**Background**
Crop breeders compare hundreds of sorghum plots each summer. People walk the rows, photograph plants and test stalk strength by hand, which is slow and differs from person to person. We need an unmanned electric field robot that drives between the rows, images the plants and pushes a test needle into single stalks. The buyer is an integrator, who fits each robot to one research station and adds that station's own sensors.

**Goals**
- Drive between rows 762 mm apart at 1.3 m/s or more, for an 8-hour day.
- Carry 50 kg of the station's equipment.
- Climb a 10° bank loaded. An emergency stop must halt the robot and hold it there.
- Turn within a 6 m headland.
- Test stalks 15 to 30 mm thick in either neighbouring row, up to 50 mm off the row line, at any height from 1.0 to 1.7 m.
- Push the needle with up to 200 N, at least 10 mm deep, and record the force.
- Take stereo pictures of one row in full sun.
- Receive satellite positions above a crop 2.0 m tall.
- Let added sensors be clamped at any height from 1.0 to 1.5 m without drilling.

**Constraints**
- At most 620 mm wide in the row, 2.5 m high and 160 kg without the station's equipment. Ground clearance at least 70 mm.
- 24 V supply. IP54, dust, showers and air up to 35 °C.
- Two robots a year. This is a premium research machine: reliable data come before price, but dedicated tooling can't be paid back.
- The maker is a small robot builder with machining, sheet-metal work, welding, printing and electronics assembly. Outside suppliers offer castings, mouldings, extrusions, gears, rubber, coatings, motors and sensors.

**Design reasoning**

**What the row and the bank ask**

I aimed at 140 kg, but the pieces add up to about 155 kg, so 205 kg loaded. On a 10° bank it pulls back with 205 × 9.81 × sin 10° = 349 N. Each wheel carries 503 N standing, and I allow three times that in ruts.

Height is the danger. With 24 kg of mast and lift at about 1.3 m, 131 kg at 0.28 m and the 50 kg load at 0.6 m, the centre of mass is near 0.48 m. The heaviest piece, the 25 kg battery, therefore sits low between the axles.

**Driving in a 620 mm gap**

Steered wheels lose on width. A 368 × 114 mm wheel turned 30° takes 368 sin 30° + 114 cos 30° = 283 mm. Two leave 54 mm between them at the width limit, and a single gearhead is 72 mm thick. Four fixed wheels that steer by skidding leave room for a 304 mm body. On a 445 mm track they measure 559 mm over the tyres.

Each wheel has its own 200 W motor on a 50:1 hollow-shaft gearhead, rated 27 Nm and 40 Nm at peak. The bank asks 349 × 0.184 / 4 = 16 Nm a wheel. Soft ground that resists with a tenth of the weight brings it to 25 Nm. A spring-applied brake holds 30 Nm.

The price is turning. A scrubbing tyre at a friction of 0.6 asks up to 503 × 0.6 × 0.184 = 56 Nm loaded and 42 Nm empty, both more than the peak. The robot must turn on a curve, not on the spot.

The turned C45 driveshaft runs in a 6205 bearing outside the body, behind a lip seal. In a rut it bends with 1,510 N × 61.5 mm = 93 Nm. Skidding sideways there at a friction of 0.6 adds up to 906 N × 184 mm = 167 Nm. Together that is 169 MPa on the 25 mm seat, before any notch effect. The shoulder beside it is drawn without a radius: a notch factor of about 2 makes 338 MPa, above the roughly 280 MPa that C45 bears in rotating bending. The shaft needs a radius there and a thicker seat or stronger steel, and its fatigue must be worked out.

**A body of folded sheet**

At two robots a year I want no welding jigs. One 5 mm aluminium pan forms the floor, the side rails and the four axle plates. Both axle bores of a side are cut in the same flat, so the laser sets the wheelbase. Cross frames, hoops, straps and top rails are folded too, and join by rivets, clinch nuts and countersunk screws. Inside bend radii are 2, 4 and 7 mm for 2, 3 and 5 mm sheet.

Steel of the same thickness loses on mass. The body's sheets weigh about 26 kg in aluminium and would weigh 76 kg, which takes the robot to 205 kg.

**Reaching stalks without lifting with the joints**

An arm with level pitch axes, mounted at 1.35 m, would need 0.55 m of reach to cover the heights. Holding a 1.3 kg forearm and gripper, centred about 0.3 m out, takes 1.3 × 9.81 × 0.3 = 3.8 Nm all the time. That leaves an actuator rated 4 Nm almost nothing for leaves. I split the task instead: a belt stage lifts, and a two-link arm swings about upright axes.

The stage travels 1,080 mm and carries the needle from 886 to 1,966 mm above ground. About 4.8 kg rides on it, or 47 N. Its 3 Nm actuator on a 130 mm-a-turn pulley gives 145 N, and a 4 Nm brake holds 193 N.

The upper link is 295 mm between axes, and a gripped stalk stands about 358 mm from the elbow. That reaches both rows. Leaves dragging with 4.9 N at 0.65 m ask 3.2 Nm of the shoulder, which is rated 4 Nm and 7 Nm at peak. A 10° bank adds about 1.3 Nm, so there the arm works above its rating in short moves.

**Closing the needle's force at the stalk**

Pushing from one side would load the shoulder with up to 200 N × 0.295 m = 59 Nm. So two fingers close behind the stalk, and the force stays inside the gripper.

A ball screw moves an acetal plunger 80 mm. Its cam tracks shut the fingers in the first 50 mm and then hold them. A sprung V-block centres the stalk before the needle comes out. At full stroke the tip stops 1.5 mm short of the fingers, so a 15 mm stalk is entered by about 13 mm. In a 30 mm one the V-block reaches its end stop first, at a depth of about 14 mm.

Each 9 × 6 mm finger of 7075 takes half of the needle's 200 N and of the V spring's 34 N. That is 117 N at 35 mm, which gives 4,095 / 81 = 51 MPa. It spreads by 4,095 × 104² / (2 × 71,000 × 364.5) = 0.9 mm, against 25 mm of overlap. An in-line load cell behind the needle measures the force, and an acetal guide keeps side loads off it. With spring and friction the screw needs an estimated 280 N. The drive is rated 210 N and peaks at 400 N, so each push must be short.

**Seeing over the crop and in the sun**

The mast is bought slotted section, 38.1 × 76.2 mm, because sensors can then be clamped at any height. A plain tube would need new holes or bands round it for each station. Three mitred braces hold it, the front one 417 mm above the deck. A folded head lifts the satellite receiver's seat to 2,165 mm and carries a tilted lidar.

The stereo cameras and their xenon flash hang behind the deck on a clamped ball arm, aimed at the left row. The flash runs on 330 V, so its case is welded, gasketed and bonded, and two fans cool it from outside. A navigation camera, a second lidar and a depth camera look ahead.

**Heat, supply and stopping**

The 24 V, 100 Ah battery sits in the middle bay, power units behind it and computers in front. The computers, switches and modem give off up to 150 W, and the two front wheel drives with their brakes some 70 W. At 10 l/s, a third of the fan's free flow, the air warms by 220 / (1.2 × 1,005 × 0.01) = 18 K, to 53 °C on a 35 °C day. Whether the computers bear that has to be checked. Foam lies behind the louvres.

A two-channel safety relay cuts the drives and closes all five brakes. The computers stay on.

**Making the rest**

Louvred panels are punched with standard turret tools. Blocks are milled and the arm links sawn from tube. The gripper's camera hood, the fan ducts and the small caps are printed in PA12, since a mould can't pay. Actuators, stage, wheels, sensors and drag chain are bought.

**Leads that move**

Most outside leads plug into one bulkhead box. Arm leads climb a drag chain, and a slip ring in the elbow passes power and USB to the gripper. The load cell's lead rolls in a pocket of the plunger.

**Building and servicing**

Gearmotors and shaft cartridges go into the open pan, followed by frames and rails. The deck comes down with its mast built on. Prewired electronics plates slide in from the right and come out the same way, once the battery, the end panel, the wheel and its side panel are off. Then follow the bulkhead, the mast's sensors, the lift, the arm and the other sensors, and last the battery, side panels and wheels.

The 280 mm battery passes between tyres 305 mm apart. Its door is 343 mm wide, so it has to be swung out one edge first. The lowest side screws of its door lie behind the tyre shoulders and need a short key.

**Check against the brief**

- Width: met, 559 of 620 mm. Height: met, 2,243 of 2,500 mm. Clearance: met, 83 mm under the tow rings for 70 mm.
- Mass: estimated 155 kg, to be weighed. Supply: met, 24 V.
- Speed: met, 8.38 rad/s × 0.184 m = 1.54 m/s for 1.3 m/s.
- 8 hours: missed at full draw. Electronics and released brakes take about 250 W. Steady driving at 1.3 m/s adds some 373 W, at a rolling resistance of a tenth of the weight and 70 % efficiency. 2,400 Wh then lasts just under 4 hours; a full day needs an average below 300 W. A second pack would bring 180 kg. The day takes (250 + 373) × 8 = 4,984 Wh, so three packs must be swapped in turn, through a door that opens faster and with a shrouded plug in place of the bolted poles. Does the buyer accept two such stops a day?
- 50 kg on the bank: met for drive torque, 25 Nm of a 40 Nm peak, and for holding, 16 of 30 Nm. In an emergency stop downhill the brakes slow it by (4 × 30 / 0.184 − 349) / 205 = 1.5 m/s², so it halts in about 0.8 m plus their delay; the tipping angle is atan(222.5 / 480) = 25°. Grip is to be tested.
- Headland: to be tested, on a curve of up to 2 m radius. The tyres scrub there too. If the loaded robot stalls, a 3 m curve scrubs less and still fits: 1.0 m to bring the tail out of the rows and 3.5 m to the outer corner make 4.5 m. If it stalls there too, it needs gearmotors with a peak of at least 56 Nm, which draw more current, and the mass limit leaves only 5 kg for them and the arm's brakes.
- Stalk height, reach and needle depth: met, with 886 to 1,966 mm, 653 mm from the shoulder for a stalk 431 mm out, and about 13 mm. It can't test below 886 mm.
- 200 N and its record: to be tested, as the screw runs above its rating. The motor's heating has to be worked out first; if it is too high, a stronger drive is needed.
- Pictures, IP54 and cooling at 35 °C: to be tested. The forearm is a weak spot for IP54, as it is open at its front and holds two circuit boards. Both must therefore be potted, with their sockets and screw holes masked, and each plug sealed with silicone as it goes in. The driver's heat under the potting has to be checked. So does whether the gripper's motor, load cell and camera and the elbow's slip ring bear dust and spray. The battery door still lacks a gasket.
- Receiver above the crop: met, 2,165 mm.
- Clamping without drilling: met on the mast, though new slot nuts enter at its top, and for the side slots the head must come off first. Deck equipment needs its own holes.
- Cost: not costed.

The emergency stop is missed for the arm: its joints have no brakes and can drift on a slope when power is off. Both need spring-applied brakes that the safety relay closes too; their torque and mass have to be worked out.

These brakes, the stronger shafts, the potting, the faster battery door with its gasket and the shrouded plug aren't in the model that follows yet. Release waits for them, for the tests and for the buyer's answer.

design.py (build123d, millimetres) builds the pieces and their assembly, and ends with product, the parts list, where each made piece names the folder of its shop programs. Its other words: bodies: what moves as one, the first standing still; joins: how the copies of a body hold; joints: a tree, each at 0 in the pose drawn; stops: copies that meet at the end of a range; loops: pins that close a linkage; couples: gears, screws, belts and cables; followers: pushed along until they touch; rolls: how it runs on the floor; springs: their two ends; cables: drawn only; order: each copy with the way it comes from, and how far; show: about six seconds of the product at work; along: threaded on before the wire is fixed; pushed: stays until it is moved on; carries: the load of its use; yearly: how many are made in a year; spec: the ratings, loads, sizes and flows of such a product; drives: what moves each axis; tools: tool points with their payload; unit: two parts of one bought reducer or screw. Part 1 of 6:

FILE: design.py
"""The a four-wheel skid-steer field robot with a mast, a lift and a stalk-testing arm.

x runs forward, y to the robot's left, z up; the origin is on the ground, midway between the axles.
"""

import math
from contextlib import contextmanager
from functools import cache

from build123d import *


# ---------------------------------------------------------------- sizes

# Sheet and threads
THIN, MEDIUM, THICK = 2, 3, 5  # sheet thicknesses
BEND_R = {THIN: 2, MEDIUM: 4, THICK: 7}
PITCH = {2: 0.4, 3: 0.5, 4: 0.7, 5: 0.8, 6: 1, 8: 1.25, 10: 1, 16: 1.5, 22: 1.5}
CLEAR = {2: 2.4, 3: 3.4, 4: 4.5, 5: 5.5, 6: 6.6, 8: 9, 16: 16.3, 22: 22.3}
CLINCH_HOLE = {3: 4.2, 4: 5.4, 5: 6.4}
SINK_D = 11.2  # countersink for ISO 10642 M5
TAPPING_PILOT, TAPPING_CLEAR = 2.3, 3.2  # for 2.9 screws in nylon
LEAD_HOLE, LOOM_HOLE, ANTENNA_HOLE = 12, 20, 16.5

# Wheels; places along an axle count from the robot's middle
TYRE_R, TYRE_W, BEAD_R, LUGS = 184, 114, 76, 16  # tyre 14 x 4.50-6 on a 6 inch rim
WHEELBASE, TRACK = 673, 445
AXLE_X = WHEELBASE / 2
HUB_FACE, HUB_D, HUB_T, HUB_PCD, PILOT_D, PILOT_L, RIM_T = 232, 78, 20, 63.5, 44, 8, 5
SHAFT_D, SHAFT_END, NECK_D, SHAFT_PLAY, SHAFT_THREAD = 25, 73, 32, 0.03, 18
KEY_W, KEY_H, KEY_L, KEYWAY_DEPTH, KEYWAY_L = 8, 7, 56, 4, 59.5  # DIN 6885 key
WASHER_D, WASHER_T = 34, 5
BEARING_D, BEARING_W, SEAL_D, SEAL_W = 52, 15, 47, 7  # 6205 and a 32 x 47 x 7 lip seal
SEAT_D, BEARING_FLOAT = SHAFT_D + 0.015, 0.5  # ground to m5; the gearhead locates the shaft, and the outer ring floats in H7
HOUSING_D, HOUSING_T, HOUSING_BOSS, HOUSING_L, HOUSING_WAIST = 116, 8, 64, 30, 44
GEARHEAD_X, GEARHEAD_H, GEARHEAD_T, GEARHEAD_BOLTS = (-58, 160), 112, 72, 66
SPIGOT_D, SPIGOT_PROUD = BEARING_D - 0.03, 3  # the gearhead's spigot passes the axle plate and centres the housing by its bearing bore
MOTOR_OFFSET, MOTOR_W, MOTOR_L, HOLLOW_D = 108, 104, 78, 40
WHEEL_BRAKE_D, WHEEL_BRAKE_L = 72, 34

# Chassis
BODY_X, BODY_Y, FLOOR_Z, RAIL_Z, TOP_Z = 535, 150, 100, 157, 440
INNER_Y, FLOOR_TOP, DECK_Z = BODY_Y - THICK, FLOOR_Z + THICK, TOP_Z + THICK
TUNNEL_Y, TUNNEL_H = 30, 22
AXLE_PLATE_X, AXLE_PLATE_Z, STRAP_X, STRAP_Z = 58, 275, 32, 243
BAY_X, END_X, FRAME_FLANGE, FRAME_SCREW = 145, BODY_X - THIN, 28, 18
TOP_RAIL_Y, TOP_RAIL_Z = 90, 400
HOOP_X, HOOP_Y, HOOP_W, HOOP_TAB, HOOP_SCREW = 164, 115, 36, 33, 21
HOOP_TOP = TOP_Z - THICK - MEDIUM
PLATE_Z, PLATE_Y, PLATE_LIP, ACCESS_D = 282, 135, 30, 12  # a driver reaches the plates' screws through the cross frames
TRAY_Z, TRAY_X, TRAY_LIP = 158, 136, 30
BATTERY = (280, 230, 220)
BATTERY_STRAP_X, BATTERY_STRAP_Y = 85, 127
DOOR_X, PANEL_Z, PANEL_GAP = 171.5, 105, 0.5
END_GAP = 1  # between an end panel and the pan
PANEL_ROWS, PANEL_TOP_ROW, PANEL_LOW_ROW = (180, 244, 308, 372), 416, 119
LOUVRE_L, LOUVRE_W, LOUVRE_H = 80, 10, 6
SIDE_LOUVRES = [(x, 321 + 15 * k) for x in (-58, 58) for k in range(6)]
END_LOUVRES = [(0, 170 + 17.5 * k) for k in range(13)]
FAN_Z, FAN_SCREWS, FAN_DEPTH, FAN_GUARD_T = 369, 71.5, 25, 4  # 80 mm fan
DUCT_Y, DUCT_Z, DUCT_STANDOFF = 75, (158, 412), 25  # the fan draws through all the end louvres
HANDLE_Z, HANDLE_SPAN, HANDLE_D, HANDLE_OUT, HANDLE_IN, HANDLE_R = 170, 100, 6, 28, 10, 10
DECK_X, DECK_NOSE, DECK_Y, DECK_WAIST = 639, 105, 160, 260
DECK_WAY, WALL_WAY, WALL_WAY_Z = (96, 172, 12), (200, 78, 15), 379  # ways for cables and cooling air
END_FILTER_T = 6  # the duct's rim squeezes it by a third

# Electronics; places count from the axle, +x toward the battery
DRIVER, DRIVER_AT, DRIVER_HOLES, DRIVER_STANDOFF, BOARD_T = (80, 120), (110, 70), (70, 110), 10, 1.6
DRIVER_POWER, DRIVER_MOTOR, DRIVER_HALL, DRIVER_DATA = (33, -13), (-6, -52), (-34, 19), (20, 40)  # where its plugs stand
POWER_UNITS = {"Main converter": ((70, 150, 45), (-122, -52)), "Payload converter": ((70, 90, 35), (-122, 80)), "Arm converter": ((56, 80, 30), (-48, 88)),
               "Logic converter": ((50, 70, 25), (-48, -92)), "Contactor": ((56, 76, 70), (-48, -4)), "Fuse holder": ((30, 76, 26), (14, -92)),
               "Terminal rail": ((40, 140, 46), (14, 58)), "Precharge relay": ((36, 36, 34), (14, -33)),
               "Safety relay": ((22.5, 80, 62), (52, -44)), "Brake relay": ((22.5, 80, 62), (52, 44))}
FUSE_BLOCK, FUSE_BLOCK_Z, FUSE_WAYS, FUSE_PITCH = (36, 130, 20), 314, 8, 14  # one on each bay wall
COMPUTER, COMPUTERS_AT = (49, 115, 111), [(-99, 106, 90), (-99, -106, 90), (-74, 0, 0)]  # x, y and turn: they stand round the fan's mouth
SWITCH, SWITCH_AT, RADIO, USB_HUB = (96, 158, 28), (4, 0), (60, 90, 12), (30, 66, 18)

# Bulkhead box
BULKHEAD_AT, BULKHEAD_X, BULKHEAD_Y, BULKHEAD_H, BULKHEAD_BEVEL, BULKHEAD_FOOT = -316, 62, 145, 83, 18, 22
SOCKET_Z, SOCKET_ROWS = 32, (16, 48)
CAPPED_SOCKETS, REAR_SOCKETS, FRONT_SOCKETS = (118, 78, 38), (-20, -60, -100), range(-116, 125, 40)

# Mast: 1.5 inch slotted section
CELL, SLOT_W, SLOT_LIP, SLOT_DEPTH, CORE_D, CELL_R = 38.1, 8.2, 3, 12, 6.8, 4.5
MAST_X, MAST_Y, MAST_TOP = CELL / 2, CELL, 1760
BRACE_ANGLE, FRONT_RUN, SIDE_RUN, BRACE_GRIP, BRACE_CBORE = 46, 403, 194, 9, 17
BRACE_WASHER = (8.4, 16, 1.6)  # ISO 7089; it spreads the screw's 7 kN (12 Nm) over both sides of the slot
FOOT_H, FOOT_L = 95, 58
SHELF_Z, SHELF_L, SHELF_LEG, WHIP_X, AHRS_X = 978, 160, 72, 156, 92
HEAD_Z, HEAD_TOP, HEAD_NECK, HEAD_FLARE = 1670, 2165, 2030, -56
GPS_X, GPS_H = -17, 78
LIDAR_PIVOT, LIDAR_TILT, LIDAR_ARM, LIDAR_POST = (-34, 2016), 32, 66, (58, 24)

# Lift
STAGE_W, STAGE_D, STAGE_GAP, STAGE_Z, STAGE_TOP, STAGE_CAP = 86, 75, 12, 500, 1983, 24
STAGE_X = -MAST_X - STAGE_GAP - STAGE_D / 2
PULLEY_Z, IDLER_Z, LIFT_LEAD, STAGE_SHAFT, STAGE_KEY = 590, 1905, 130, 16, 5
PULLEY_D, BELT_T = LIFT_LEAD / math.pi, 2
LIFT_RANGE = (-80, 1000)  # from the carriage as it stands
SADDLES_Z, SADDLE_H, SADDLE_LIP, SADDLE_REACH = (722, 1134), 80, 9, 34
CARRIAGE_X, CARRIAGE_Z, CARRIAGE_TOP, WIPER_L, SLIDER_Z = -137, 705, 855, 33, (720, 840)
LIFT_BOX, LIFT_BOX_UP, LIFT_PLATE_T, LIFT_TUBE_L, LIFT_POST_D = (80, 140), 41, 8, 126, 10
ADAPTER_D, ADAPTER_T, ADAPTER_COLLAR, ADAPTER_PILOT, LIFT_KEY_L = 52, 8, (22, 6), 3, 20
JAW_D, JAW_HUB, JAW_GAP, JAW_L, JAW_BORE = 40, 25, 16, 14, 18  # jaw coupling size 19, which bears 0.2 of offset
STAGE_SPIGOT, LID_HOLE = (24, 3), 5.1  # the spigot centres the flange, and close holes the lid
CHAIN_PITCH, CHAIN_H, CHAIN_W, CHAIN_BEND, CHAIN_X, CHAIN_Y, CHAIN_PIN_Z = 50, 34, 56, 30, 63, -132, 495
CHAIN_UP, CHAIN_DOWN, CHAIN_FOOT = 18, 10, 5

# Arm
MODULE_R, MODULE_TAIL, MODULE_H, LIFT_MODULE_H, MODULE_PCD, MODULE_BORE, MODULE_HUB, HUB_PROUD = 36.5, 73.5, 31, 43, 40, 15, 50, 2
PORT_X, PORT_Y = 38, -14
SHOULDER_X, SHOULDER_PLATE_T, UPPER_L, FORE_L = -205, 10, 295, 275
LINK_W, LINK_H, LINK_WALL, LINK_PLAY, LINK_FIT = 60, 30, 3, 0.5, 0.25
BRACKET_Y, BRACKET_REACH, BRACKET_Z, BRACKET_T, GUSSET_T, GUSSET_BAR = 35, 64, 715, 8, 10, 10
SPACER_D, SPACER_H, SPACER_SLOT = LINK_W - 2 * LINK_WALL - LINK_PLAY, LINK_H - 2 * LINK_WALL - LINK_FIT, 10  # it slides into the narrowest tube

# Gripper; places count from the elbow axis and from the middle of the forearm
CRADLE_X, CRADLE_T, CRADLE_ARM, SPINDLE_END, NUT_L = 104, 10, 64, 216, 8
STROKE, RAMP = 80, 50  # the fingers shut over the ramp
CAM_STEP, CAM_SLOPES = 16, (3, 7)  # the ramp starts gently, where the open fingers' tails stand steepest to it
NUT_X, NUT_PLATE, NUT_PLATE_T, LOAD_STUD = CRADLE_X + CRADLE_T + NUT_L, (38, 16), 10, 6
PLUNGER_X, PLUNGER_NOSE = NUT_X + NUT_PLATE_T, 252
PLUNGER_W, PLUNGER_H, CRADLE_W = LINK_W - 2 * LINK_WALL - LINK_PLAY, LINK_H - 2 * LINK_WALL - LINK_PLAY, LINK_W - 2 * LINK_WALL - LINK_FIT
FINGER_PIVOT, FINGER_T, FINGER_W, FINGER_OPEN, FINGER_FLOAT = (258, 35), 6, 9, 32, 0.25
FINGER_KNUCKLE, FINGER_REACH, FINGER_SLOPE, FINGER_OVERLAP = 104, 115, 25, 8
FINGER_Z = FINGER_T / 2 + FINGER_FLOAT
TAIL_L, TAIL_ANGLE, TAIL_W, CAM_PIN_D, TRACK_W, FINGER_GAP = 26, 30, 9.5, 5, 5.2, 7
POST_D, POST_COLLAR, POST_FOOT, JAW_PLATE_T = 6, 9, 5, 7
V_BODY, V_ROOT, V_TIP, V_W, V_TRAVEL = 11, 13, 28, 48, 18  # the V leads the needle, and gives way once it has centred the stalk
GUIDE_T, CELL_L, CELL_DEPTH, NEEDLE_BASE, NEEDLE_FLATS, NEEDLE_D, NEEDLE_L = 5, 6, 8, 22, (5, 7), 3, 15
V_X, CELL_X = PLUNGER_NOSE + GUIDE_T + V_TRAVEL, PLUNGER_NOSE - CELL_DEPTH
V_SPRING, V_SPRING_FREE, V_SPRING_COILS, SPRING_SEATS = (16, 1.2), 41, 5, (3, 8)  # outside and wire; depth of its seats in the guide and the V
V_PIN_D, V_PIN_HEAD, V_THREAD, M3_THREAD = 5, (8, 4), 11, 7
AMPLIFIER, AMPLIFIER_HOLES, AMPLIFIER_PLUGS = (58, 22), 50, 17
HOOD_X, HOOD_W, HOOD_H, HOOD_EYE = (236, 272), 84, 86, 40

# Sensors on the deck
NAV_PIVOT, NAV_TILT, NAV_RANGE, NAV_OFFSET, NAV_SLOT_R, NAV_SIDE = (598, 493), 30, (-30, 15), (-33, 86), 20, -21
NAV_L, NAV_W, NAV_H, NAV_WALL, PRINT_PLAY = 164, 70, 75, 4, 0.4
SHIELD_W, SHIELD_X, SHIELD_LOW, SHIELD_TOP, VISOR_T = 160, (-50, 100), 48, 103, 4
TOF_X, TOF_W, TOF_Z = (578, 660), 162, (248, 338)
TOF_ROOM = 0.5  # on each side of the depth camera; the bracket's long ears spring in as their screws are tightened
RADIO_AT, RADIO_TUBE = (268, 92), 75
SUPPLY_X, SUPPLY_Y, SUPPLY_BOX, CAP_FOOT = (146, 451), -110, (80, 100), 5
BALL_D, BALL_H, BALL_BASE, BALL_SCREWS, BALL_SPACER = 86, 88, 92, 40, (95, 10)
BALL_X, BALL_SPAN, BALL_RISE = -558, 232, 17
STEREO_PITCH, STEREO_ROLL, STEREO_SHIFT = 8, 7, -17
STEREO_X, STEREO_BEVEL, STEREO_Y, STEREO_VALANCE, STEREO_CHEEK = 170, 35, (-100, 80), 78, 256
CASE_X, CASE_Y, CASE_H, CASE_BEVEL = 152, (-45, 55), 240, 29
CASE_FRAME_W, GASKET_T, GASKET_SQUEEZE = 14, 1, 0.15
FLASH_SOCKET, DATA_SOCKET, CHARGE_SOCKET, SOCKET_FLANGE = (38, 30, 28.5), (32, 24, 22), (36, 27, 22), 3  # flange, screw pitch and stem
FLASH_PLUG_L, DATA_PLUG_L = 70, 48
STEREO_FANS, STEREO_EYES = ((-75, -43), (75, -43)), 45


# ---------------------------------------------------------------- modelling helpers

X, Y, Z = Vector(1, 0, 0), Vector(0, 1, 0), Vector(0, 0, 1)
HERE, ABOUT_FACE, SIDES, CUT = Location(), Rot(0, 0, 180), (-1, 1), Mode.SUBTRACT


def polar(r, degrees):
    return r * math.cos(math.radians(degrees)), r * math.sin(math.radians(degrees))


def spot(x, y, z, out=Z, across=None):
    """A place on a face, with its z pointing out of the work."""
    return Plane((x, y, z), x_dir=across, z_dir=out).location


def carried(frames, spots):
    """The spots of a piece, for each of the places in which it stands."""
    return [frame * s for frame in (frames if isinstance(frames, list) else [frames]) for s in spots]


def sunk(spots, depth):
    return [s * Pos(0, 0, -depth) for s in spots]


def behind(spots, grip):
    """The same holes, seen from the far side of the work."""
    return [s * Pos(0, 0, -grip) * Rot(180, 0, 0) for s in spots]


def circle_of(count, pcd, z=0, start=30, out=Z):
    return [spot(*polar(pcd / 2, start + 360 * k / count), z, out) for k in range(count)]


def outline(*corners):
    """A sketch through corners (x, y) or (x, y, radius)."""
    points, runs = [Vector(*c[:2]) for c in corners], []
    for k, corner in enumerate(corners):
        here, radius = points[k], corner[2] if len(corner) > 2 else 0
        back, on = (points[k - 1] - here).normalized(), (points[(k + 1) % len(points)] - here).normalized()
        half = math.radians(back.get_angle(on)) / 2
        reach, inset = radius / math.tan(half), radius / math.sin(half) - radius
        runs.append([here + back * reach, here + (back + on).normalized() * inset, here + on * reach] if radius else [here])
    edges = []
    for run, following in zip(runs, runs[1:] + runs[:1]):
        if len(run) == 3:
            edges.append(Edge.make_three_point_arc(*run))
        if (run[-1] - following[0]).length > 1e-6:
            edges.append(Edge.make_line(run[-1], following[0]))
    return Face(Wire(edges))


def mirrored(*corners):
    """The corners of an outline's right half, followed by those of its left half."""
    return [*corners, *[(-c[0], *c[1:]) for c in reversed(corners) if c[0]]]


def box_sketch(x0, x1, y0, y1, r=0):
    return outline((x0, y0, r), (x1, y0, r), (x1, y1, r), (x0, y1, r))


def offset_line(points, distance):
    """The polyline that runs at this distance to the left of the given one."""
    points = [Vector(*p) for p in points]
    normals = [Z.cross(b - a).normalized() for a, b in zip(points, points[1:])]
    pairs = zip(normals[:1] + normals, normals + normals[-1:])
    return [tuple(p + (m + n) * (distance / (1 + m.dot(n))))[:2] for p, (m, n) in zip(points, pairs)]


def folded(t, *points, r=None):
    """The section of a folded sheet: the points run along one face, and the metal lies to their left."""
    r, path = BEND_R[t] if r is None else r, [Vector(*p) for p in points]
    lefts = [(b - a).cross(c - b).Z > 0 for a, b, c in zip(path, path[1:], path[2:])]
    near = [(*p, radius) for p, radius in zip(points, [0, *[r + t * left for left in lefts], 0])]
    far = [(*p, radius) for p, radius in zip(offset_line(points, t), [0, *[r + t * (not left) for left in lefts], 0])]
    return outline(*near, *reversed(far))


def track(width, *points, r=0):
    """A round-ended bar or slot along a polyline; r is the radius of its middle line at the corners."""
    half, path = width / 2, [Vector(*p) for p in points]
    turns = [math.copysign(half, (b - a).cross(c - b).Z) for a, b, c in zip(path, path[1:], path[2:])]
    longer = [tuple(path[0] + (path[0] - path[1]).normalized() * half), *points[1:-1], tuple(path[-1] + (path[-1] - path[-2]).normalized() * half)]
    right = [(*p, radius) for p, radius in zip(offset_line(longer, -half), [half, *[r + turn for turn in turns], half])]
    left = [(*p, radius) for p, radius in zip(offset_line(longer, half), [half, *[r - turn for turn in turns], half])]
    return outline(*right, *reversed(left))


def prism(axis, sketch, start, end, mode=Mode.ADD):
    """Extrudes a sketch along an axis. Its two coordinates are y, z for "x"; x, z for "y"; x, y for "z"."""
    plane, way = {"x": (Plane.YZ, X), "y": (Plane.XZ, Y), "z": (Plane.XY, Z)}[axis]
    extrude(sketch.moved(Pos(way * min(start, end)) * plane.location), amount=abs(end - start), dir=way, mode=mode)


def block(x0, x1, y0, y1, z0, z1, r=0, mode=Mode.ADD):
    prism("z", box_sketch(x0, x1, y0, y1, r), z0, z1, mode)


def turned(*corners, mode=Mode.ADD):
    """Revolves a profile of (radius, z) corners about z."""
    revolve(outline(*corners).moved(Plane.XZ.location), Axis.Z, mode=mode)


def bosses(spots, d, height):
    with Locations(*spots):
        Cylinder(d / 2, height, align=(Align.CENTER, Align.CENTER, Align.MIN))


def holes(spots, d, depth):
    with Locations(*sunk(spots, depth / 2)):
        Hole(d / 2, depth / 2)


def window(place, size, depth):
    """An opening of (length, width, corner radius)."""
    with BuildSketch(Plane(place)) as opening:
        RectangleRounded(*size)
    extrude(opening.sketch, amount=-depth, mode=CUT)


def countersunk_holes(spots, depth):
    with Locations(*spots):
        Cone(0, SINK_D / 2, SINK_D / 2, align=(Align.CENTER, Align.CENTER, Align.MAX), mode=CUT)
    holes(spots, CLEAR[5], depth)


def core_d(d):
    return round(d - PITCH[d] + 0.01, 1)


def core_depth(d, depth):
    return depth + math.ceil(3 * PITCH[d])


def tapped_holes(spots, d, depth):
    """Blind threads, drilled three pitches deeper."""
    holes(spots, d, depth)
    holes(spots, core_d(d), core_depth(d, depth))


# ---------------------------------------------------------------- places and hole patterns

# Wheels: z runs outward along the axle, x toward the motor
WHEELS = {f"{end} {side} wheel": spot(way * AXLE_X, 0, TYRE_R, Y * hand, X * -hand)
          for end, way in (("rear", -1), ("front", 1)) for side, hand in (("right", -1), ("left", 1))}
HOUSING_BOLTS = [spot(i * GEARHEAD_BOLTS / 2, j * GEARHEAD_BOLTS / 2, BODY_Y + HOUSING_T) for i in SIDES for j in SIDES]
WHEEL_BOLTS = circle_of(3, HUB_PCD, HUB_FACE + RIM_T, start=110)
SHAFT_SCREW = [spot(0, 0, SHAFT_END, -Z)]
GEARHEAD_IN, BEARING_Z = INNER_Y - GEARHEAD_T, BODY_Y + SPIGOT_PROUD + BEARING_FLOAT

# Chassis
BOTH_ENDS = [HERE, ABOUT_FACE]
AXLES = [Pos(-AXLE_X, 0, 0), ABOUT_FACE * Pos(-AXLE_X, 0, 0)]
BAY_WALLS, END_FRAMES = carried(BOTH_ENDS, [Pos(BAY_X, 0, 0)]), carried(BOTH_ENDS, [Pos(-END_X, 0, 0)])
FRAMES = BAY_WALLS + END_FRAMES
FRAME_LOW = [spot(FRAME_SCREW, s * BODY_Y, z, Y * s) for s in SIDES for z in (126, 144)]
FRAME_HIGH = [spot(FRAME_SCREW, s * BODY_Y, 413, Y * s) for s in SIDES]
FRAME_PANEL = [spot(FRAME_SCREW, s * (BODY_Y + THIN), z, Y * s) for s in SIDES for z in PANEL_ROWS]
END_PANEL_SCREWS = [spot(-THIN, s * 120, z, -X) for s in SIDES for z in (136, 412)]
DUCT_BACK = DUCT_STANDOFF - THIN + MEDIUM
DUCT_SPOTS = [spot(-THIN, s * (DUCT_Y - 11), z, X) for s in SIDES for z in (DUCT_Z[0] + 18, DUCT_Z[1] - 18)]
FAN_PLACE = spot(DUCT_BACK, 0, FAN_Z, X, Y)
FAN_SPOTS = carried(FAN_PLACE, [spot(i * FAN_SCREWS / 2, j * FAN_SCREWS / 2, 0) for i in SIDES for j in SIDES])
PANEL_TOP_X, WHEEL_PANEL_LOW_X, DOOR_LOW_X = (184, 288, 392, 496), (AXLE_X - 110, AXLE_X + 110), 75
TOP_ROW = [spot(e * x, s * (BODY_Y + THIN), PANEL_TOP_ROW, Y * s) for s in SIDES for e in SIDES for x in PANEL_TOP_X]
LOW_ROW = [spot(e * x, s * (BODY_Y + THIN), PANEL_LOW_ROW, Y * s) for s in SIDES for e in SIDES for x in (DOOR_LOW_X, *WHEEL_PANEL_LOW_X)]
STRAP_SCREWS = [spot(x, s * BODY_Y, AXLE_PLATE_Z - 20, Y * s) for s in SIDES for x in (-13, 13)]
TRAY_SCREWS = [spot(x, s * BODY_Y, TRAY_Z - 19, Y * s) for s in SIDES for x in (-105, 0, 105)]
BATTERY_SCREWS = [spot(e * BATTERY_STRAP_X, s * BATTERY_STRAP_Y, TRAY_Z + THIN) for e in SIDES for s in SIDES]
TOW_SCREWS = [spot(BODY_X - 35, s * 11, FLOOR_Z + TUNNEL_H - 4, -Z) for s in SIDES]
LEG_PLACES = [turn * Pos(-HOOP_X, s * HOOP_Y, 0) for turn in BOTH_ENDS for s in SIDES]
HOOP_LEGS = carried(AXLES, LEG_PLACES)
HOOP_BARS = carried(AXLES, [Pos(0, s * HOOP_Y, HOOP_TOP) for s in SIDES])
LEG_RIVETS = [spot(HOOP_SCREW, y, FLOOR_TOP + MEDIUM) for y in (-9, 9)]
LEG_DECK = [spot(HOOP_SCREW, y, DECK_Z) for y in (-9, 9)]
LEG_PLATE = [spot(0, 0, PLATE_Z - 19, -X)]
DECK_SCREWS = carried(HOOP_LEGS, LEG_DECK)
HANDLE_HOLES = [spot(0, -THIN, HANDLE_Z + k * HANDLE_SPAN, -Y) for k in (0, 1)]
CHARGE_SPOT = spot(-125, -THIN, 378, -Y, X)


def flange_screws(place, socket, z=0):
    """The four corner holes of a square-flanged socket."""
    return carried(place, [spot(i * socket[1] / 2, j * socket[1] / 2, z) for i in SIDES for j in SIDES])


WALL_WAY_SPOT = spot(MEDIUM, 0, WALL_WAY_Z, X, Y)

# Electronics: z = 0 is the top of a plate
PLATES = carried(AXLES, [Pos(0, 0, PLATE_Z)])
DRIVER_PLACES = [Pos(DRIVER_AT[0], s * DRIVER_AT[1], DRIVER_STANDOFF - MEDIUM) for s in SIDES]
DRIVER_SCREWS = [spot(i * DRIVER_HOLES[0] / 2, j * DRIVER_HOLES[1] / 2, BOARD_T) for i in SIDES for j in SIDES]
MOTOR_LEAD_HOLES = [spot(60, s * 100, 0) for s in SIDES]
COMPUTER_PLACES = [Pos(x, y, 0) * Rot(0, 0, turn) for x, y, turn in COMPUTERS_AT]
SWITCH_FOOT = [spot(SWITCH_AT[0] + x, -SWITCH[1] / 2 - 22, MEDIUM) for x in (-30, 30)]
SWITCH_SCREWS = [spot(x, -SWITCH[1] / 2, SWITCH[2] / 2, -Y) for x in (-30, 30)]
SWITCH_PLACES = [Pos(*SWITCH_AT, 12 + k * (SWITCH[2] + 1)) for k in range(3)]
RADIO_PLACE = Pos(*SWITCH_AT, 12 + 3 * (SWITCH[2] + 1))
RADIO_SCREWS = [spot(x, -SWITCH[1] / 2, RADIO[2] / 2, -Y) for x in (-20, 20)]


def unit_screws(size):
    """The two threads in the underside of a boxed unit."""
    return [spot(0, s * (size[1] / 2 - 10), 0, -Z) for s in SIDES]


FUSE_BLOCK_PLACE = spot(MEDIUM, 0, FUSE_BLOCK_Z, X, Z)
FUSE_BLOCK_SCREWS = sunk(carried(FUSE_BLOCK_PLACE, unit_screws(FUSE_BLOCK)), -MEDIUM)

# Bulkhead
BULKHEAD = Pos(BULKHEAD_AT, 0, DECK_Z)
BULKHEAD_SCREWS = [spot(e * (BULKHEAD_X + 13), y, THIN) for e, row in zip(SIDES, ((-80, 9, 58), (-56, -16, 64))) for y in row]  # between the sockets
SPARE_SOCKETS = [spot(-BULKHEAD_X, y, SOCKET_Z, -X) for y in CAPPED_SOCKETS]
SOCKETS = dict(zip(("link radio", "depth camera", "stereo", "navigation camera", "low lidar", "flash", "arm", "gripper", "lift", "mast", "attitude", "whip", "brake"),
                   [spot(-BULKHEAD_X, y, z, -X) for z in SOCKET_ROWS for y in REAR_SOCKETS] + [spot(BULKHEAD_X, y, SOCKET_Z, X) for y in FRONT_SOCKETS]))
BUTTONS = [spot(e * 20, y, BULKHEAD_H) for e in SIDES for y in (44, 80, 116)]
STOP_SPOT, ISOLATOR_SPOT, ROCKER_SPOT = spot(0, 0, BULKHEAD_H), spot(0, -104, BULKHEAD_H), spot(0, -52, BULKHEAD_H, Z, X)

# Mast; spots on its faces have their x along the slot
MAST_SCREWS = [spot(0, s * CELL / 2, TOP_Z, -Z) for s in SIDES]
BRACE_TURNS = [(0, MAST_X, FRONT_RUN), (-90, MAST_Y, SIDE_RUN), (90, MAST_Y, SIDE_RUN)]
BRACES = [Rot(0, 0, turn) * Pos(face + run, 0, DECK_Z) * Rot(0, BRACE_ANGLE - 90, 0) for turn, face, run in BRACE_TURNS]


def front_slots(z, way=1):
    return [spot(way * MAST_X, s * CELL / 2, z, X * way, Z) for s in SIDES]


def brace_length(run):
    return run / math.cos(math.radians(BRACE_ANGLE))


def brace_screws(cells, run):
    """The seats of a brace's screws: those into the deck, and those into the mast."""
    level, rise = Rot(0, 90 - BRACE_ANGLE, 0), run * math.tan(math.radians(BRACE_ANGLE))
    lanes = [(k - (cells - 1) / 2) * CELL for k in range(cells)]
    return [level * spot(0, y, BRACE_GRIP) for y in lanes], [level * spot(BRACE_GRIP - run, y, rise, X, Z) for y in lanes]


BRACE_FEET, BRACE_TOPS = ([place * s for place, cells, (*_, run) in zip(BRACES, (2, 1, 1), BRACE_TURNS) for s in brace_screws(cells, run)[k]] for k in (0, 1))
FOOT_SLOTS, SHELF_SLOTS = front_slots(DECK_Z + FOOT_H - 22), front_slots(SHELF_Z - 42)
FOOT_BOLTS = [spot(MAST_X + FOOT_L - 20, s * CELL / 2, DECK_Z + THICK) for s in SIDES]
HEAD_SLOTS = [spot(0, s * MAST_Y, HEAD_Z + z, Y * s, Z) for s in SIDES for z in (22, 68)]
SADDLE_SLOTS = [s for z in SADDLES_Z for s in front_slots(z, -1)]
WHIP_SPOT, AHRS_PLACE, AHRS = spot(WHIP_X, 0, SHELF_Z), Pos(AHRS_X, 0, SHELF_Z), (57, 42, 24)
GPS_SCREWS = [spot(x, s * 18, HEAD_TOP - MEDIUM, -Z) for x in (-44, -4) for s in SIDES]
MAST_HUB = spot(0, MAST_Y, 1870, -Y, X)
MAST_HUB_SCREWS = sunk(carried(MAST_HUB, unit_screws(USB_HUB)), -MEDIUM)
LIDAR_POST_SCREWS = [spot(MAST_X + MEDIUM, s * 14, LIDAR_PIVOT[1], X) for s in SIDES]
LIDAR = Pos(LIDAR_PIVOT[0], 0, LIDAR_PIVOT[1]) * Rot(0, -LIDAR_TILT, 0)
LIDAR_EAR_SCREW = [spot(0, LIDAR_POST[0] / 2 + MEDIUM, 0, Y)]
LIDAR_SCREWS = [spot(x, 14, LIDAR_ARM - MEDIUM, -Z) for x in (-20, 20)]

# Lift
STAGE = Pos(STAGE_X, 0, 0)
SADDLE_PLACES = [Pos(-MAST_X, 0, z) for z in SADDLES_Z]
SADDLE_BOLTS = [spot(-THICK, s * CELL / 2, 0, -X) for s in SIDES]
SADDLE_SCREWS = [spot(-24, s * (STAGE_W / 2 + SADDLE_LIP), z, Y * s) for s in SIDES for z in (-25, 25)]
LIFT_DRIVE = spot(STAGE_X, -STAGE_W / 2, PULLEY_Z, -Y, X)
LIFT_BRAKE = spot(STAGE_X, STAGE_W / 2, PULLEY_Z, Y, X)
DRIVE_HEAD_SCREWS = [spot(i * 18, j * 18, 0) for i in SIDES for j in SIDES]
LIFT_POSTS = [spot(i * 32, y, 0) for i in SIDES for y in (LIFT_BOX_UP - 8, LIFT_BOX_UP - LIFT_BOX[1] + 8)]
LIFT_OUTER = LIFT_PLATE_T + LIFT_TUBE_L
LIFT_MODULE = Pos(0, 0, LIFT_OUTER) * Rot(180, 0, 90)
LIFT_ADAPTER = LIFT_MODULE * Pos(0, 0, LIFT_MODULE_H + HUB_PROUD) * ABOUT_FACE
STUB_Z = ADAPTER_T + ADAPTER_COLLAR[1]
JAW_Z = LIFT_ADAPTER.position.Z - STUB_Z - 2 * JAW_HUB - JAW_GAP
JAW_HUBS = [Pos(0, 0, JAW_Z) * Rot(0, 0, 90), LIFT_ADAPTER * Pos(0, 0, STUB_Z)]  # each with its keyway toward its own x
JAW_SET_SCREW = [spot(-STAGE_SHAFT / 2 - 10, 0, JAW_HUB / 2, -X)]
LIFT_BASE_SCREWS = [spot(x, s * 32, 0, -Z) for x in (8, 50) for s in SIDES]
LIFT_LEAD_HOLE = spot(-LIFT_BOX[0] / 2, -82, LIFT_TUBE_L - 22, -X)
CARRIAGE_SCREWS = [spot(CARRIAGE_X - BRACKET_T, s * 14, z, -X) for s in SIDES for z in (730, 825)]
CHAIN_TURNS = 180 // CHAIN_BEND


def chain_headings(lift):
    """The direction of each link of the drag chain, with the carriage at that height."""
    first = CHAIN_UP + lift / 2 / CHAIN_PITCH
    along = [k + 0.5 - first for k in range(CHAIN_UP + CHAIN_TURNS + CHAIN_DOWN)]
    return [90 + CHAIN_BEND * min(max(a, 0), CHAIN_TURNS) for a in along]


CHAIN_PINS = [Vector(CHAIN_X, CHAIN_Y, CHAIN_PIN_Z)]
for heading in chain_headings(0):
    CHAIN_PINS.append(CHAIN_PINS[-1] + Vector(CHAIN_PITCH, 0, 0).rotate(Axis.Y, -heading))
CHAIN_LINKS = [Pos(pin) * Rot(0, -heading, 0) for pin, heading in zip(CHAIN_PINS, chain_headings(0))]
CHAIN_ANCHOR, CHAIN_CARRIER = Pos(CHAIN_X, CHAIN_Y, DECK_Z), Pos(CHAIN_PINS[-1].X, CHAIN_Y, CARRIAGE_TOP)
CHAIN_SCREWS = [spot(0, s * 14, CHAIN_FOOT) for s in SIDES]

# Arm
MODULE_SCREWS = circle_of(6, MODULE_PCD)
SHOULDER = Pos(SHOULDER_X, 0, CARRIAGE_TOP)
UPPER_ARM = SHOULDER * Pos(0, 0, MODULE_H + HUB_PROUD + LINK_H / 2)
ELBOW = UPPER_ARM * Pos(-UPPER_L, 0, LINK_H / 2)
FOREARM = ELBOW * Pos(0, 0, MODULE_H + HUB_PROUD + LINK_H / 2)
PORT_SCREW = [spot(56, PORT_Y, MODULE_H - 8, -Y)]
GUSSET_X, BRACKET_TOP = CARRIAGE_X - BRACKET_T, CARRIAGE_TOP - SHOULDER_PLATE_T
GUSSETS = [Pos(0, s * (BRACKET_Y - GUSSET_T / 2), 0) for s in SIDES]
GUSSET_BACK_SCREWS = [spot(CARRIAGE_X, 0, z, X) for z in (768, 822)]
GUSSET_TOP_SCREWS = [spot(x, 0, CARRIAGE_TOP) for x in (-162, -182)]
ELBOW_LEAD_HOLE, CAMERA_LEAD_HOLE = spot(115 - UPPER_L, -12, LINK_H / 2), spot(52, -12, LINK_H / 2)

# Gripper
CRADLE_SCREWS = [spot(CRADLE_X + CRADLE_T / 2, s * y, LINK_H / 2) for s in SIDES for y in (12, 21)]
CRADLE_SIDE_SCREWS = [spot(CRADLE_X - 5, s * LINK_W / 2, z, Y * s) for s in SIDES for z in (-6.5, 6.5)]
NUT_PLATE_SCREWS = [spot(NUT_X, s * 13, 0, -X) for s in SIDES]
SPINDLE_SCREWS = [spot(CRADLE_X + CRADLE_T - 3, s * 6.5, 0, X) for s in SIDES]
PAD_Y = 21
AMPLIFIER_PLACE, GRIPPER_DRIVER_PLACE = (spot(CRADLE_X - CRADLE_ARM / 2 - 1, s * PAD_Y, 0, Y * -s, X) for s in (1, -1))
AMPLIFIER_SCREWS = [spot(e * AMPLIFIER_HOLES / 2, 0, BOARD_T) for e in SIDES]
TAIL = polar(-TAIL_L, TAIL_ANGLE)
PIN_OPEN = tuple(p + q for p, q in zip(FINGER_PIVOT, polar(-TAIL_L, TAIL_ANGLE + FINGER_OPEN)))
PIN_SHUT = tuple(p + q for p, q in zip(FINGER_PIVOT, TAIL))
CAM_BENDS = [tuple(map(sum, zip(PIN_OPEN, *[polar(CAM_STEP, 180 - slope) for slope in CAM_SLOPES[:k + 1]]))) for k in range(len(CAM_SLOPES))]
CAM_TRACK = [PIN_OPEN, *CAM_BENDS, (PIN_SHUT[0] - RAMP, PIN_SHUT[1]), (PIN_SHUT[0] - STROKE, PIN_SHUT[1])]
FINGERS = {side: turn * Pos(*FINGER_PIVOT, FINGER_Z) * Rot(0, 0, FINGER_OPEN) for side, turn in (("left finger", HERE), ("right finger", Rot(180, 0, 0)))}
FINGER_POSTS = [Pos(FINGER_PIVOT[0], s * FINGER_PIVOT[1], 0) for s in SIDES]
V_PINS = [spot(PLUNGER_NOSE + GUIDE_T, s * 19, -s * 6, X) for s in SIDES]  # their shoulders clamp the needle's guide
CAMERA_CLIP = Pos(160, -7, LINK_H / 2)
HOOD_SCREWS = [spot(x, 0, LINK_H / 2 + JAW_PLATE_T) for x in (209, 227)]  # over the plunger's grooves, which clear their tips
JAW_PLATE_SCREWS = [spot(x, 0, -LINK_H / 2 - JAW_PLATE_T, -Z) for x in (244, 258)]
POST_WASHERS = [spot(FINGER_PIVOT[0], s * FINGER_PIVOT[1], -LINK_H / 2 - JAW_PLATE_T, -Z) for s in SIDES]
GRIPPER_CAMERA = spot(HOOD_X[1] - 8, 0, LINK_H / 2 + HOOD_EYE, X, Y)
GRIPPER_CAMERA_SCREWS = [spot(s * 22, -9, 0) for s in SIDES]

# Front sensors
TILT = Pos(NAV_PIVOT[0], 0, NAV_PIVOT[1]) * Rot(0, NAV_TILT, 0)
NAV = TILT * Pos(NAV_OFFSET[0], 0, NAV_OFFSET[1])
LUG_TOP = NAV_OFFSET[1] - NAV_H / 2
TILT_PIN, TILT_CLAMP = (spot(0, NAV_SIDE - THICK, z, -Y) for z in (0, NAV_SLOT_R))
LUG_SCREWS = [spot(x, 14, LUG_TOP - THICK, -Z) for x in (-16, 16)]
TILT_FOOT_SCREWS = [spot(NAV_PIVOT[0] + x, 14, DECK_Z + THICK) for x in (-18, 18)]
TOF_BRACKET_SCREWS = [spot(NAV_PIVOT[0], s * 55, DECK_Z) for s in SIDES]
TOF_EAR_Y = TOF_W / 2 + TOF_ROOM + MEDIUM
TOF_SCREWS = [spot(x, s * TOF_EAR_Y, z, Y * s) for s in SIDES for x, z in ((636, 304), (620, 288))]
TOF_THREADS = sunk(TOF_SCREWS, MEDIUM + TOF_ROOM)
NAV_SIDE_SCREWS = [spot(x, s * NAV_W / 2, z, Y * s) for s in SIDES for x in (-40, 12, 64) for z in (-25, 25)]
NAV_WINDOW_SCREWS = [spot(NAV_L / 2 + MEDIUM, i * 26, j * 28, X) for i in SIDES for j in SIDES]
NAV_SHELF_Z = -14.5  # under a camera 29 square
NAV_CAMERA_SCREWS = [spot(x, 0, NAV_SHELF_Z - THICK, -Z) for x in (30, 50)]
NAV_LEAD_HOLE = spot(-NAV_L / 2 - MEDIUM, 0, 12, -X)
SHIELD = NAV * Pos(0, 0, NAV_H / 2)
SHIELD_SCREWS = [spot(-62, s * 26, MEDIUM) for s in SIDES]
LOW_LIDAR_X = -5
LOW_LIDAR_SCREWS = [spot(LOW_LIDAR_X - MEDIUM, s * 22, 26, -X) for s in SIDES]
NOSE_LEAD_HOLE = spot(BODY_X + 15, 30, DECK_Z)

# Radio, supply box and clips
RADIO_BRACKET = Pos(*RADIO_AT, DECK_Z + RADIO_TUBE / 2)
RADIO_SPOT, ROD_SPOT = spot(-RADIO_TUBE / 2, 0, 0, -X), spot(0, 0, RADIO_TUBE / 2)
RADIO_BOLTS = [spot(x, -22, -RADIO_TUBE / 2 - THICK, -Z) for x in (-14, 14)]
SUPPLY = Pos(sum(SUPPLY_X) / 2, SUPPLY_Y, DECK_Z + SUPPLY_BOX[1] / 2)
SUPPLY_L = SUPPLY_X[1] - SUPPLY_X[0]
SUPPLY_CAPS = carried(BOTH_ENDS, [Pos(SUPPLY_L / 2, 0, 0)])
CAP_SCREWS = [spot(11, s * 34, CAP_FOOT - SUPPLY_BOX[1] / 2) for s in SIDES]
CAP_GLANDS = {12: spot(MEDIUM, -15, -24, X), 20: spot(MEDIUM, 13, -24, X)}  # by thread
CHARGER_SCREWS = [spot(e * 80, SUPPLY_BOX[0] / 2, 0, Y) for e in SIDES]
CLIPS = [Pos(x, -153, DECK_Z) for x in (-408, -222)] + [Pos(x, 153, DECK_Z) * ABOUT_FACE for x in (-408, -222)]
CLIP_SCREW = [spot(0, 15, THIN)]
TIES_Z = (898, 1075, 1360, 1640)

# Stereo camera
BALL_BOLTS = circle_of(4, BALL_SCREWS, start=45, out=-Z)
DECK_BALL = Pos(BALL_X, 0, DECK_Z + BALL_SPACER[1])
SOCKET_ARM = DECK_BALL * Pos(0, 0, BALL_H) * Rot(0, BALL_RISE, 0) * Pos(-BALL_SPAN / 2, 0, 0)
CAMERA_BALL = Pos((SOCKET_ARM * Pos(-BALL_SPAN / 2, 0, 0)).position) * Rot(STEREO_ROLL, STEREO_PITCH, 0) * Pos(0, 0, -BALL_H)
STEREO = CAMERA_BALL * Pos(STEREO_SHIFT, 0, 0)
STEREO_BOLTS = carried(Pos(-STEREO_SHIFT, 0, -2 * THIN), BALL_BOLTS)
STEREO_FAN_PLACES = [spot(x, STEREO_Y[0], z, -Y, X) for x, z in STEREO_FANS]
SMALL_FAN_SCREWS = [spot(i * 25, j * 25, 0) for i in SIDES for j in SIDES]  # 60 mm fan
CASE_BACK, CASE_FRONT, COVER_T = CASE_Y[0] + THIN + GASKET_T - GASKET_SQUEEZE, CASE_Y[1] - THIN - GASKET_T + GASKET_SQUEEZE, THIN + GASKET_T - GASKET_SQUEEZE
CASE_FRAMES = [Pos(0, CASE_BACK, 0), Pos(0, CASE_FRONT, 0) * ABOUT_FACE]  # y = 0 is a frame's outer face
COVER_PLACES = ([(x, -CASE_H + 9) for x in (-108, -36, 36, 108)] + [(s * (CASE_X - 9), z) for s in SIDES for z in (-50, -120, -190)] + [(x, -11) for x in (-90, 0, 90)])
COVER_SCREWS = [spot(x, -COVER_T, z, -Y) for x, z in COVER_PLACES]
FLASH_SPOT, DATA_SPOT, FAN_GLAND, BOND_SPOT = (spot(x, CASE_Y[0], z, -Y, X) for x, z in ((20, -122), (-24, -122), (0, -62), (62, -122)))
STEREO_HUB = spot(-100, CASE_Y[0] + THIN, -150, Y, X)
STEREO_HUB_SCREWS = sunk(carried(STEREO_HUB, unit_screws(USB_HUB)), -THIN)
ROOF_SCREWS = [spot(s * 90, y, 0) for s in SIDES for y in (-20, 30)]
FACE = spot(0, CASE_FRONT, -122, Y, X)
LAMPS = [(x, s * 78) for x in (-72, -24, 24, 72) for s in SIDES] + [(s * 116, y) for y in (-54, -18, 18, 54) for s in SIDES]
LAMP_SCREWS = [spot(i * 112, j * 84, COVER_T) for i in SIDES for j in SIDES]
EYE_PLACES = [Pos(s * STEREO_EYES, 0, 0) for s in SIDES]
EYE_SCREWS = [spot(i * 17, j * 17, COVER_T) for i in SIDES for j in SIDES]


# ---------------------------------------------------------------- chassis

def make_belly_pan():
    """Floor, centre tunnel, side rails and the four raised axle plates, folded from one sheet."""
    left = mirrored((TUNNEL_Y, FLOOR_Z + TUNNEL_H), (TUNNEL_Y + TUNNEL_H, FLOOR_Z), (BODY_Y, FLOOR_Z), (BODY_Y, AXLE_PLATE_Z))
    side = mirrored((BODY_X, FLOOR_Z), (BODY_X, RAIL_Z), (AXLE_X + AXLE_PLATE_X, RAIL_Z, 70), (AXLE_X + AXLE_PLATE_X, AXLE_PLATE_Z, 8),
                    (AXLE_X - AXLE_PLATE_X, AXLE_PLATE_Z, 8), (AXLE_X - AXLE_PLATE_X, RAIL_Z, 70))
    with BuildPart() as pan:
        prism("x", folded(THICK, *left[4:], *left[:4]), -BODY_X, BODY_X)
        prism("y", outline(*side), -BODY_Y, BODY_Y, Mode.INTERSECT)
        holes(carried(list(WHEELS.values()), [spot(0, 0, BODY_Y)]), BEARING_D + 0.5, THICK)
        holes(sunk(carried(list(WHEELS.values()), HOUSING_BOLTS), HOUSING_T), CLEAR[8], THICK)
        holes(carried(HOOP_LEGS, LEG_RIVETS), 5.2, MEDIUM + THICK)
        countersunk_holes(PAN_SUNK, THICK)
        holes(sunk(LOW_ROW, THIN), 5, THICK)
        holes(PAN_TOW, CLEAR[6], THICK)
    return pan.part


PAN_SUNK = carried(FRAMES, FRAME_LOW) + carried(AXLES, STRAP_SCREWS) + TRAY_SCREWS
PAN_TOW = sunk(carried(BOTH_ENDS, TOW_SCREWS), 4)


def cross_frame():
    """The web of a cross frame, with its panel flanges and the tabs that lie inside the pan and the top rails."""
    web_y, foot, notch = INNER_Y - MEDIUM - BEND_R[MEDIUM] - 2, FLOOR_TOP + 1, TUNNEL_Y + 3.5
    block(0, MEDIUM, -web_y, web_y, foot, TOP_Z - THICK - 1)
    for y, z0, z1 in ((INNER_Y, 116, RAIL_Z - 3), (BODY_Y, RAIL_Z + 3, TOP_RAIL_Z - 3), (INNER_Y, TOP_RAIL_Z + 3, 424)):
        prism("z", folded(MEDIUM, (FRAME_FLANGE, y), (0, y), (0, -y), (FRAME_FLANGE, -y)), z0, z1)
    prism("x", outline(*mirrored((notch + TUNNEL_H, foot), (notch, foot + TUNNEL_H))), 0, MEDIUM, CUT)
    holes(sunk(FRAME_LOW + FRAME_HIGH, THICK) + sunk(FRAME_PANEL, THIN), CLINCH_HOLE[5], MEDIUM)
    holes([spot(0, s * HOOP_Y, LEG_PLATE[0].position.Z, -X) for s in SIDES], ACCESS_D, MEDIUM)


def make_end_frame():
    with BuildPart() as frame:
        cross_frame()
        prism("x", box_sketch(-102, 102, 150, 420, 22), 0, MEDIUM, CUT)
        holes(sunk(END_PANEL_SCREWS, THIN), CLINCH_HOLE[5], MEDIUM)
    return frame.part


def make_bay_wall():
    with BuildPart() as wall:
        cross_frame()
        window(WALL_WAY_SPOT, WALL_WAY, MEDIUM)
        holes(FUSE_BLOCK_SCREWS, CLEAR[4], MEDIUM)
    return wall.part


RAIL_SUNK = [s for s in carried(FRAMES, FRAME_HIGH) if s.position.Y > 0]
RAIL_TAPPED = [s for s in sunk(TOP_ROW, THIN) if s.position.Y > 0]


def make_top_rail():
    with BuildPart() as rail:
        prism("x", folded(THICK, (BODY_Y, TOP_RAIL_Z), (BODY_Y, TOP_Z), (TOP_RAIL_Y, TOP_Z)), -END_X, END_X)
        holes(DECK_SCREWS, CLEAR[5], 2 * THICK)
        countersunk_holes(RAIL_SUNK, THICK)
        holes(RAIL_TAPPED, 5, THICK)
        holes([ABOUT_FACE * CHAIN_ANCHOR * CHAIN_SCREWS[1]], CLEAR[6], CHAIN_FOOT + 2 * THICK)  # clears a screw's tip
    return rail.part


def make_hoop_leg():
    with BuildPart() as leg:
        prism("y", folded(MEDIUM, (HOOP_TAB, HOOP_TOP), (0, HOOP_TOP), (0, FLOOR_TOP), (HOOP_TAB, FLOOR_TOP)), -HOOP_W / 2, HOOP_W / 2)
        holes(LEG_RIVETS, 5.2, MEDIUM)
        holes(sunk(LEG_DECK, DECK_Z - HOOP_TOP), CLINCH_HOLE[5], MEDIUM)
        holes(LEG_PLATE, CLEAR[5], MEDIUM)
    return leg.part


def make_hoop_bar():
    with BuildPart() as bar:
        with BuildSketch():
            RectangleRounded(2 * HOOP_X - 14, HOOP_W, 3)
            with GridLocations(2 * (HOOP_X - HOOP_SCREW), 2 * LEG_DECK[1].position.Y, 2, 2):
                Circle(CLEAR[5] / 2, mode=CUT)
        extrude(amount=MEDIUM)
    return bar.part


def make_axle_strap():
    top, flat = AXLE_PLATE_Z, MEDIUM + BEND_R[MEDIUM] + 2
    with BuildPart() as strap:
        prism("x", folded(MEDIUM, (INNER_Y, STRAP_Z), (INNER_Y, top), (-INNER_Y, top), (-INNER_Y, STRAP_Z)), flat - STRAP_X, STRAP_X - flat)
        prism("y", folded(MEDIUM, (STRAP_X, top - 22), (STRAP_X, top), (-STRAP_X, top), (-STRAP_X, top - 22)), flat - INNER_Y, INNER_Y - flat)
        holes(sunk(STRAP_SCREWS, THICK), CLINCH_HOLE[5], MEDIUM)
    return strap.part

def make_battery_tray():
    low = TRAY_Z - TRAY_LIP
    with BuildPart() as tray:
        prism("x", folded(MEDIUM, (INNER_Y, low), (INNER_Y, TRAY_Z), (-INNER_Y, TRAY_Z), (-INNER_Y, low)), -TRAY_X, TRAY_X)
        holes(sunk(TRAY_SCREWS, THICK) + sunk(BATTERY_SCREWS, THIN), CLINCH_HOLE[5], MEDIUM)
    return tray.part


PLATE_SCREWS = carried(Pos(0, 0, -PLATE_Z), carried(LEG_PLACES, LEG_PLATE))
PLATE_STANDOFFS = sunk(carried(DRIVER_PLACES, DRIVER_SCREWS), BOARD_T + DRIVER_STANDOFF)
POWER_SCREWS = [Pos(*at, -MEDIUM) * s for size, at in POWER_UNITS.values() for s in unit_screws(size)]
COMPUTER_SCREWS = sunk(carried(COMPUTER_PLACES, unit_screws(COMPUTER)), -MEDIUM)


def electronics_plate():
    """A shelf between four hoop legs, with the seats of two wheel drivers and the holes for their motor leads."""
    x = HOOP_X - MEDIUM
    prism("y", folded(MEDIUM, (x, -PLATE_LIP), (x, 0), (-x, 0), (-x, -PLATE_LIP)), -PLATE_Y, PLATE_Y)
    holes(sunk(PLATE_SCREWS, MEDIUM), CLINCH_HOLE[5], MEDIUM)
    holes(sunk(PLATE_STANDOFFS, -MEDIUM), CLINCH_HOLE[3], MEDIUM)
    holes(MOTOR_LEAD_HOLES, LOOM_HOLE, MEDIUM)


def make_power_plate():
    with BuildPart() as plate:
        electronics_plate()
        holes(POWER_SCREWS, CLEAR[4], MEDIUM)
    return plate.part


def make_computer_plate():
    with BuildPart() as plate:
        electronics_plate()
        holes(COMPUTER_SCREWS, CLEAR[4], MEDIUM)
        holes(sunk(SWITCH_FOOT, MEDIUM), CLINCH_HOLE[4], MEDIUM)
    return plate.part


BRACKET_UNIT_SCREWS = sunk(carried(SWITCH_PLACES, SWITCH_SCREWS) + carried(RADIO_PLACE, RADIO_SCREWS), -MEDIUM)


def make_switch_bracket():
    """Carries the stack of three switches and the radio by their side screws"""
    y, top = -SWITCH[1] / 2, RADIO_PLACE.position.Z + RADIO[2] + 3
    with BuildPart() as bracket:
        prism("x", folded(MEDIUM, (y - 34, 0), (y, 0), (y, top)), SWITCH_AT[0] - 42, SWITCH_AT[0] + 42)
        holes(SWITCH_FOOT, CLEAR[4], MEDIUM)
        holes(BRACKET_UNIT_SCREWS, CLEAR[3], MEDIUM)
    return bracket.part


def make_wheel_panel():
    with BuildPart() as panel:
        with BuildSketch(Plane.XZ):
            add(box_sketch(DOOR_X + PANEL_GAP, BODY_X, PANEL_Z, TOP_Z, 1))
            with Locations((AXLE_X, TYRE_R)):
                Circle(HOUSING_D / 2 + 1, mode=CUT)
            with Locations(*[(x, PANEL_TOP_ROW) for x in PANEL_TOP_X], *[(x, PANEL_LOW_ROW) for x in WHEEL_PANEL_LOW_X], *[(END_X - FRAME_SCREW, z) for z in PANEL_ROWS]):
                Circle(CLEAR[5] / 2, mode=CUT)
        extrude(amount=THIN / 2, both=True)
    return panel.part


@cache
def louvre_wedge():
    """The shape that the louvre tool raises, open along its -y side."""
    l, w = LOUVRE_L / 2, LOUVRE_W / 2
    with BuildPart() as wedge:
        prism("x", outline((-w, 0), (w, 0), (-w, LOUVRE_H)), -l, l)
        prism("y", outline(*mirrored((l, 0), (l - LOUVRE_H, LOUVRE_H))), -w, w, Mode.INTERSECT)
    return wedge.part


def louvres(spots):
    wedge = louvre_wedge()
    with Locations(*spots):
        add(wedge)
    with Locations(*sunk(spots, THIN)):
        add(wedge, mode=CUT)


CENTRE_CORNERS = mirrored((DOOR_X, PANEL_Z), (DOOR_X, TOP_Z))
CENTRE_HOLES = [(s * (BAY_X + FRAME_SCREW), z) for s in SIDES for z in PANEL_ROWS] + [(s * DOOR_LOW_X, PANEL_LOW_ROW) for s in SIDES]


def centre_panel():
    prism("y", outline(*CENTRE_CORNERS), -THIN, 0)
    holes([spot(x, -THIN, z, -Y) for x, z in CENTRE_HOLES], CLEAR[5], THIN)
    louvres([spot(x, -THIN, z, -Y, X) for x, z in SIDE_LOUVRES])


def socket_holes(place, socket):
    holes([place], socket[2] + 0.5, THIN)
    holes(flange_screws(place, socket), CLEAR[3], THIN)


def make_vent_panel():
    with BuildPart() as panel:
        centre_panel()
    return panel.part


def make_battery_door():
    with BuildPart() as door:
        centre_panel()
        holes(HANDLE_HOLES, CLEAR[6], THIN)
        socket_holes(CHARGE_SPOT, CHARGE_SOCKET)
    return door.part
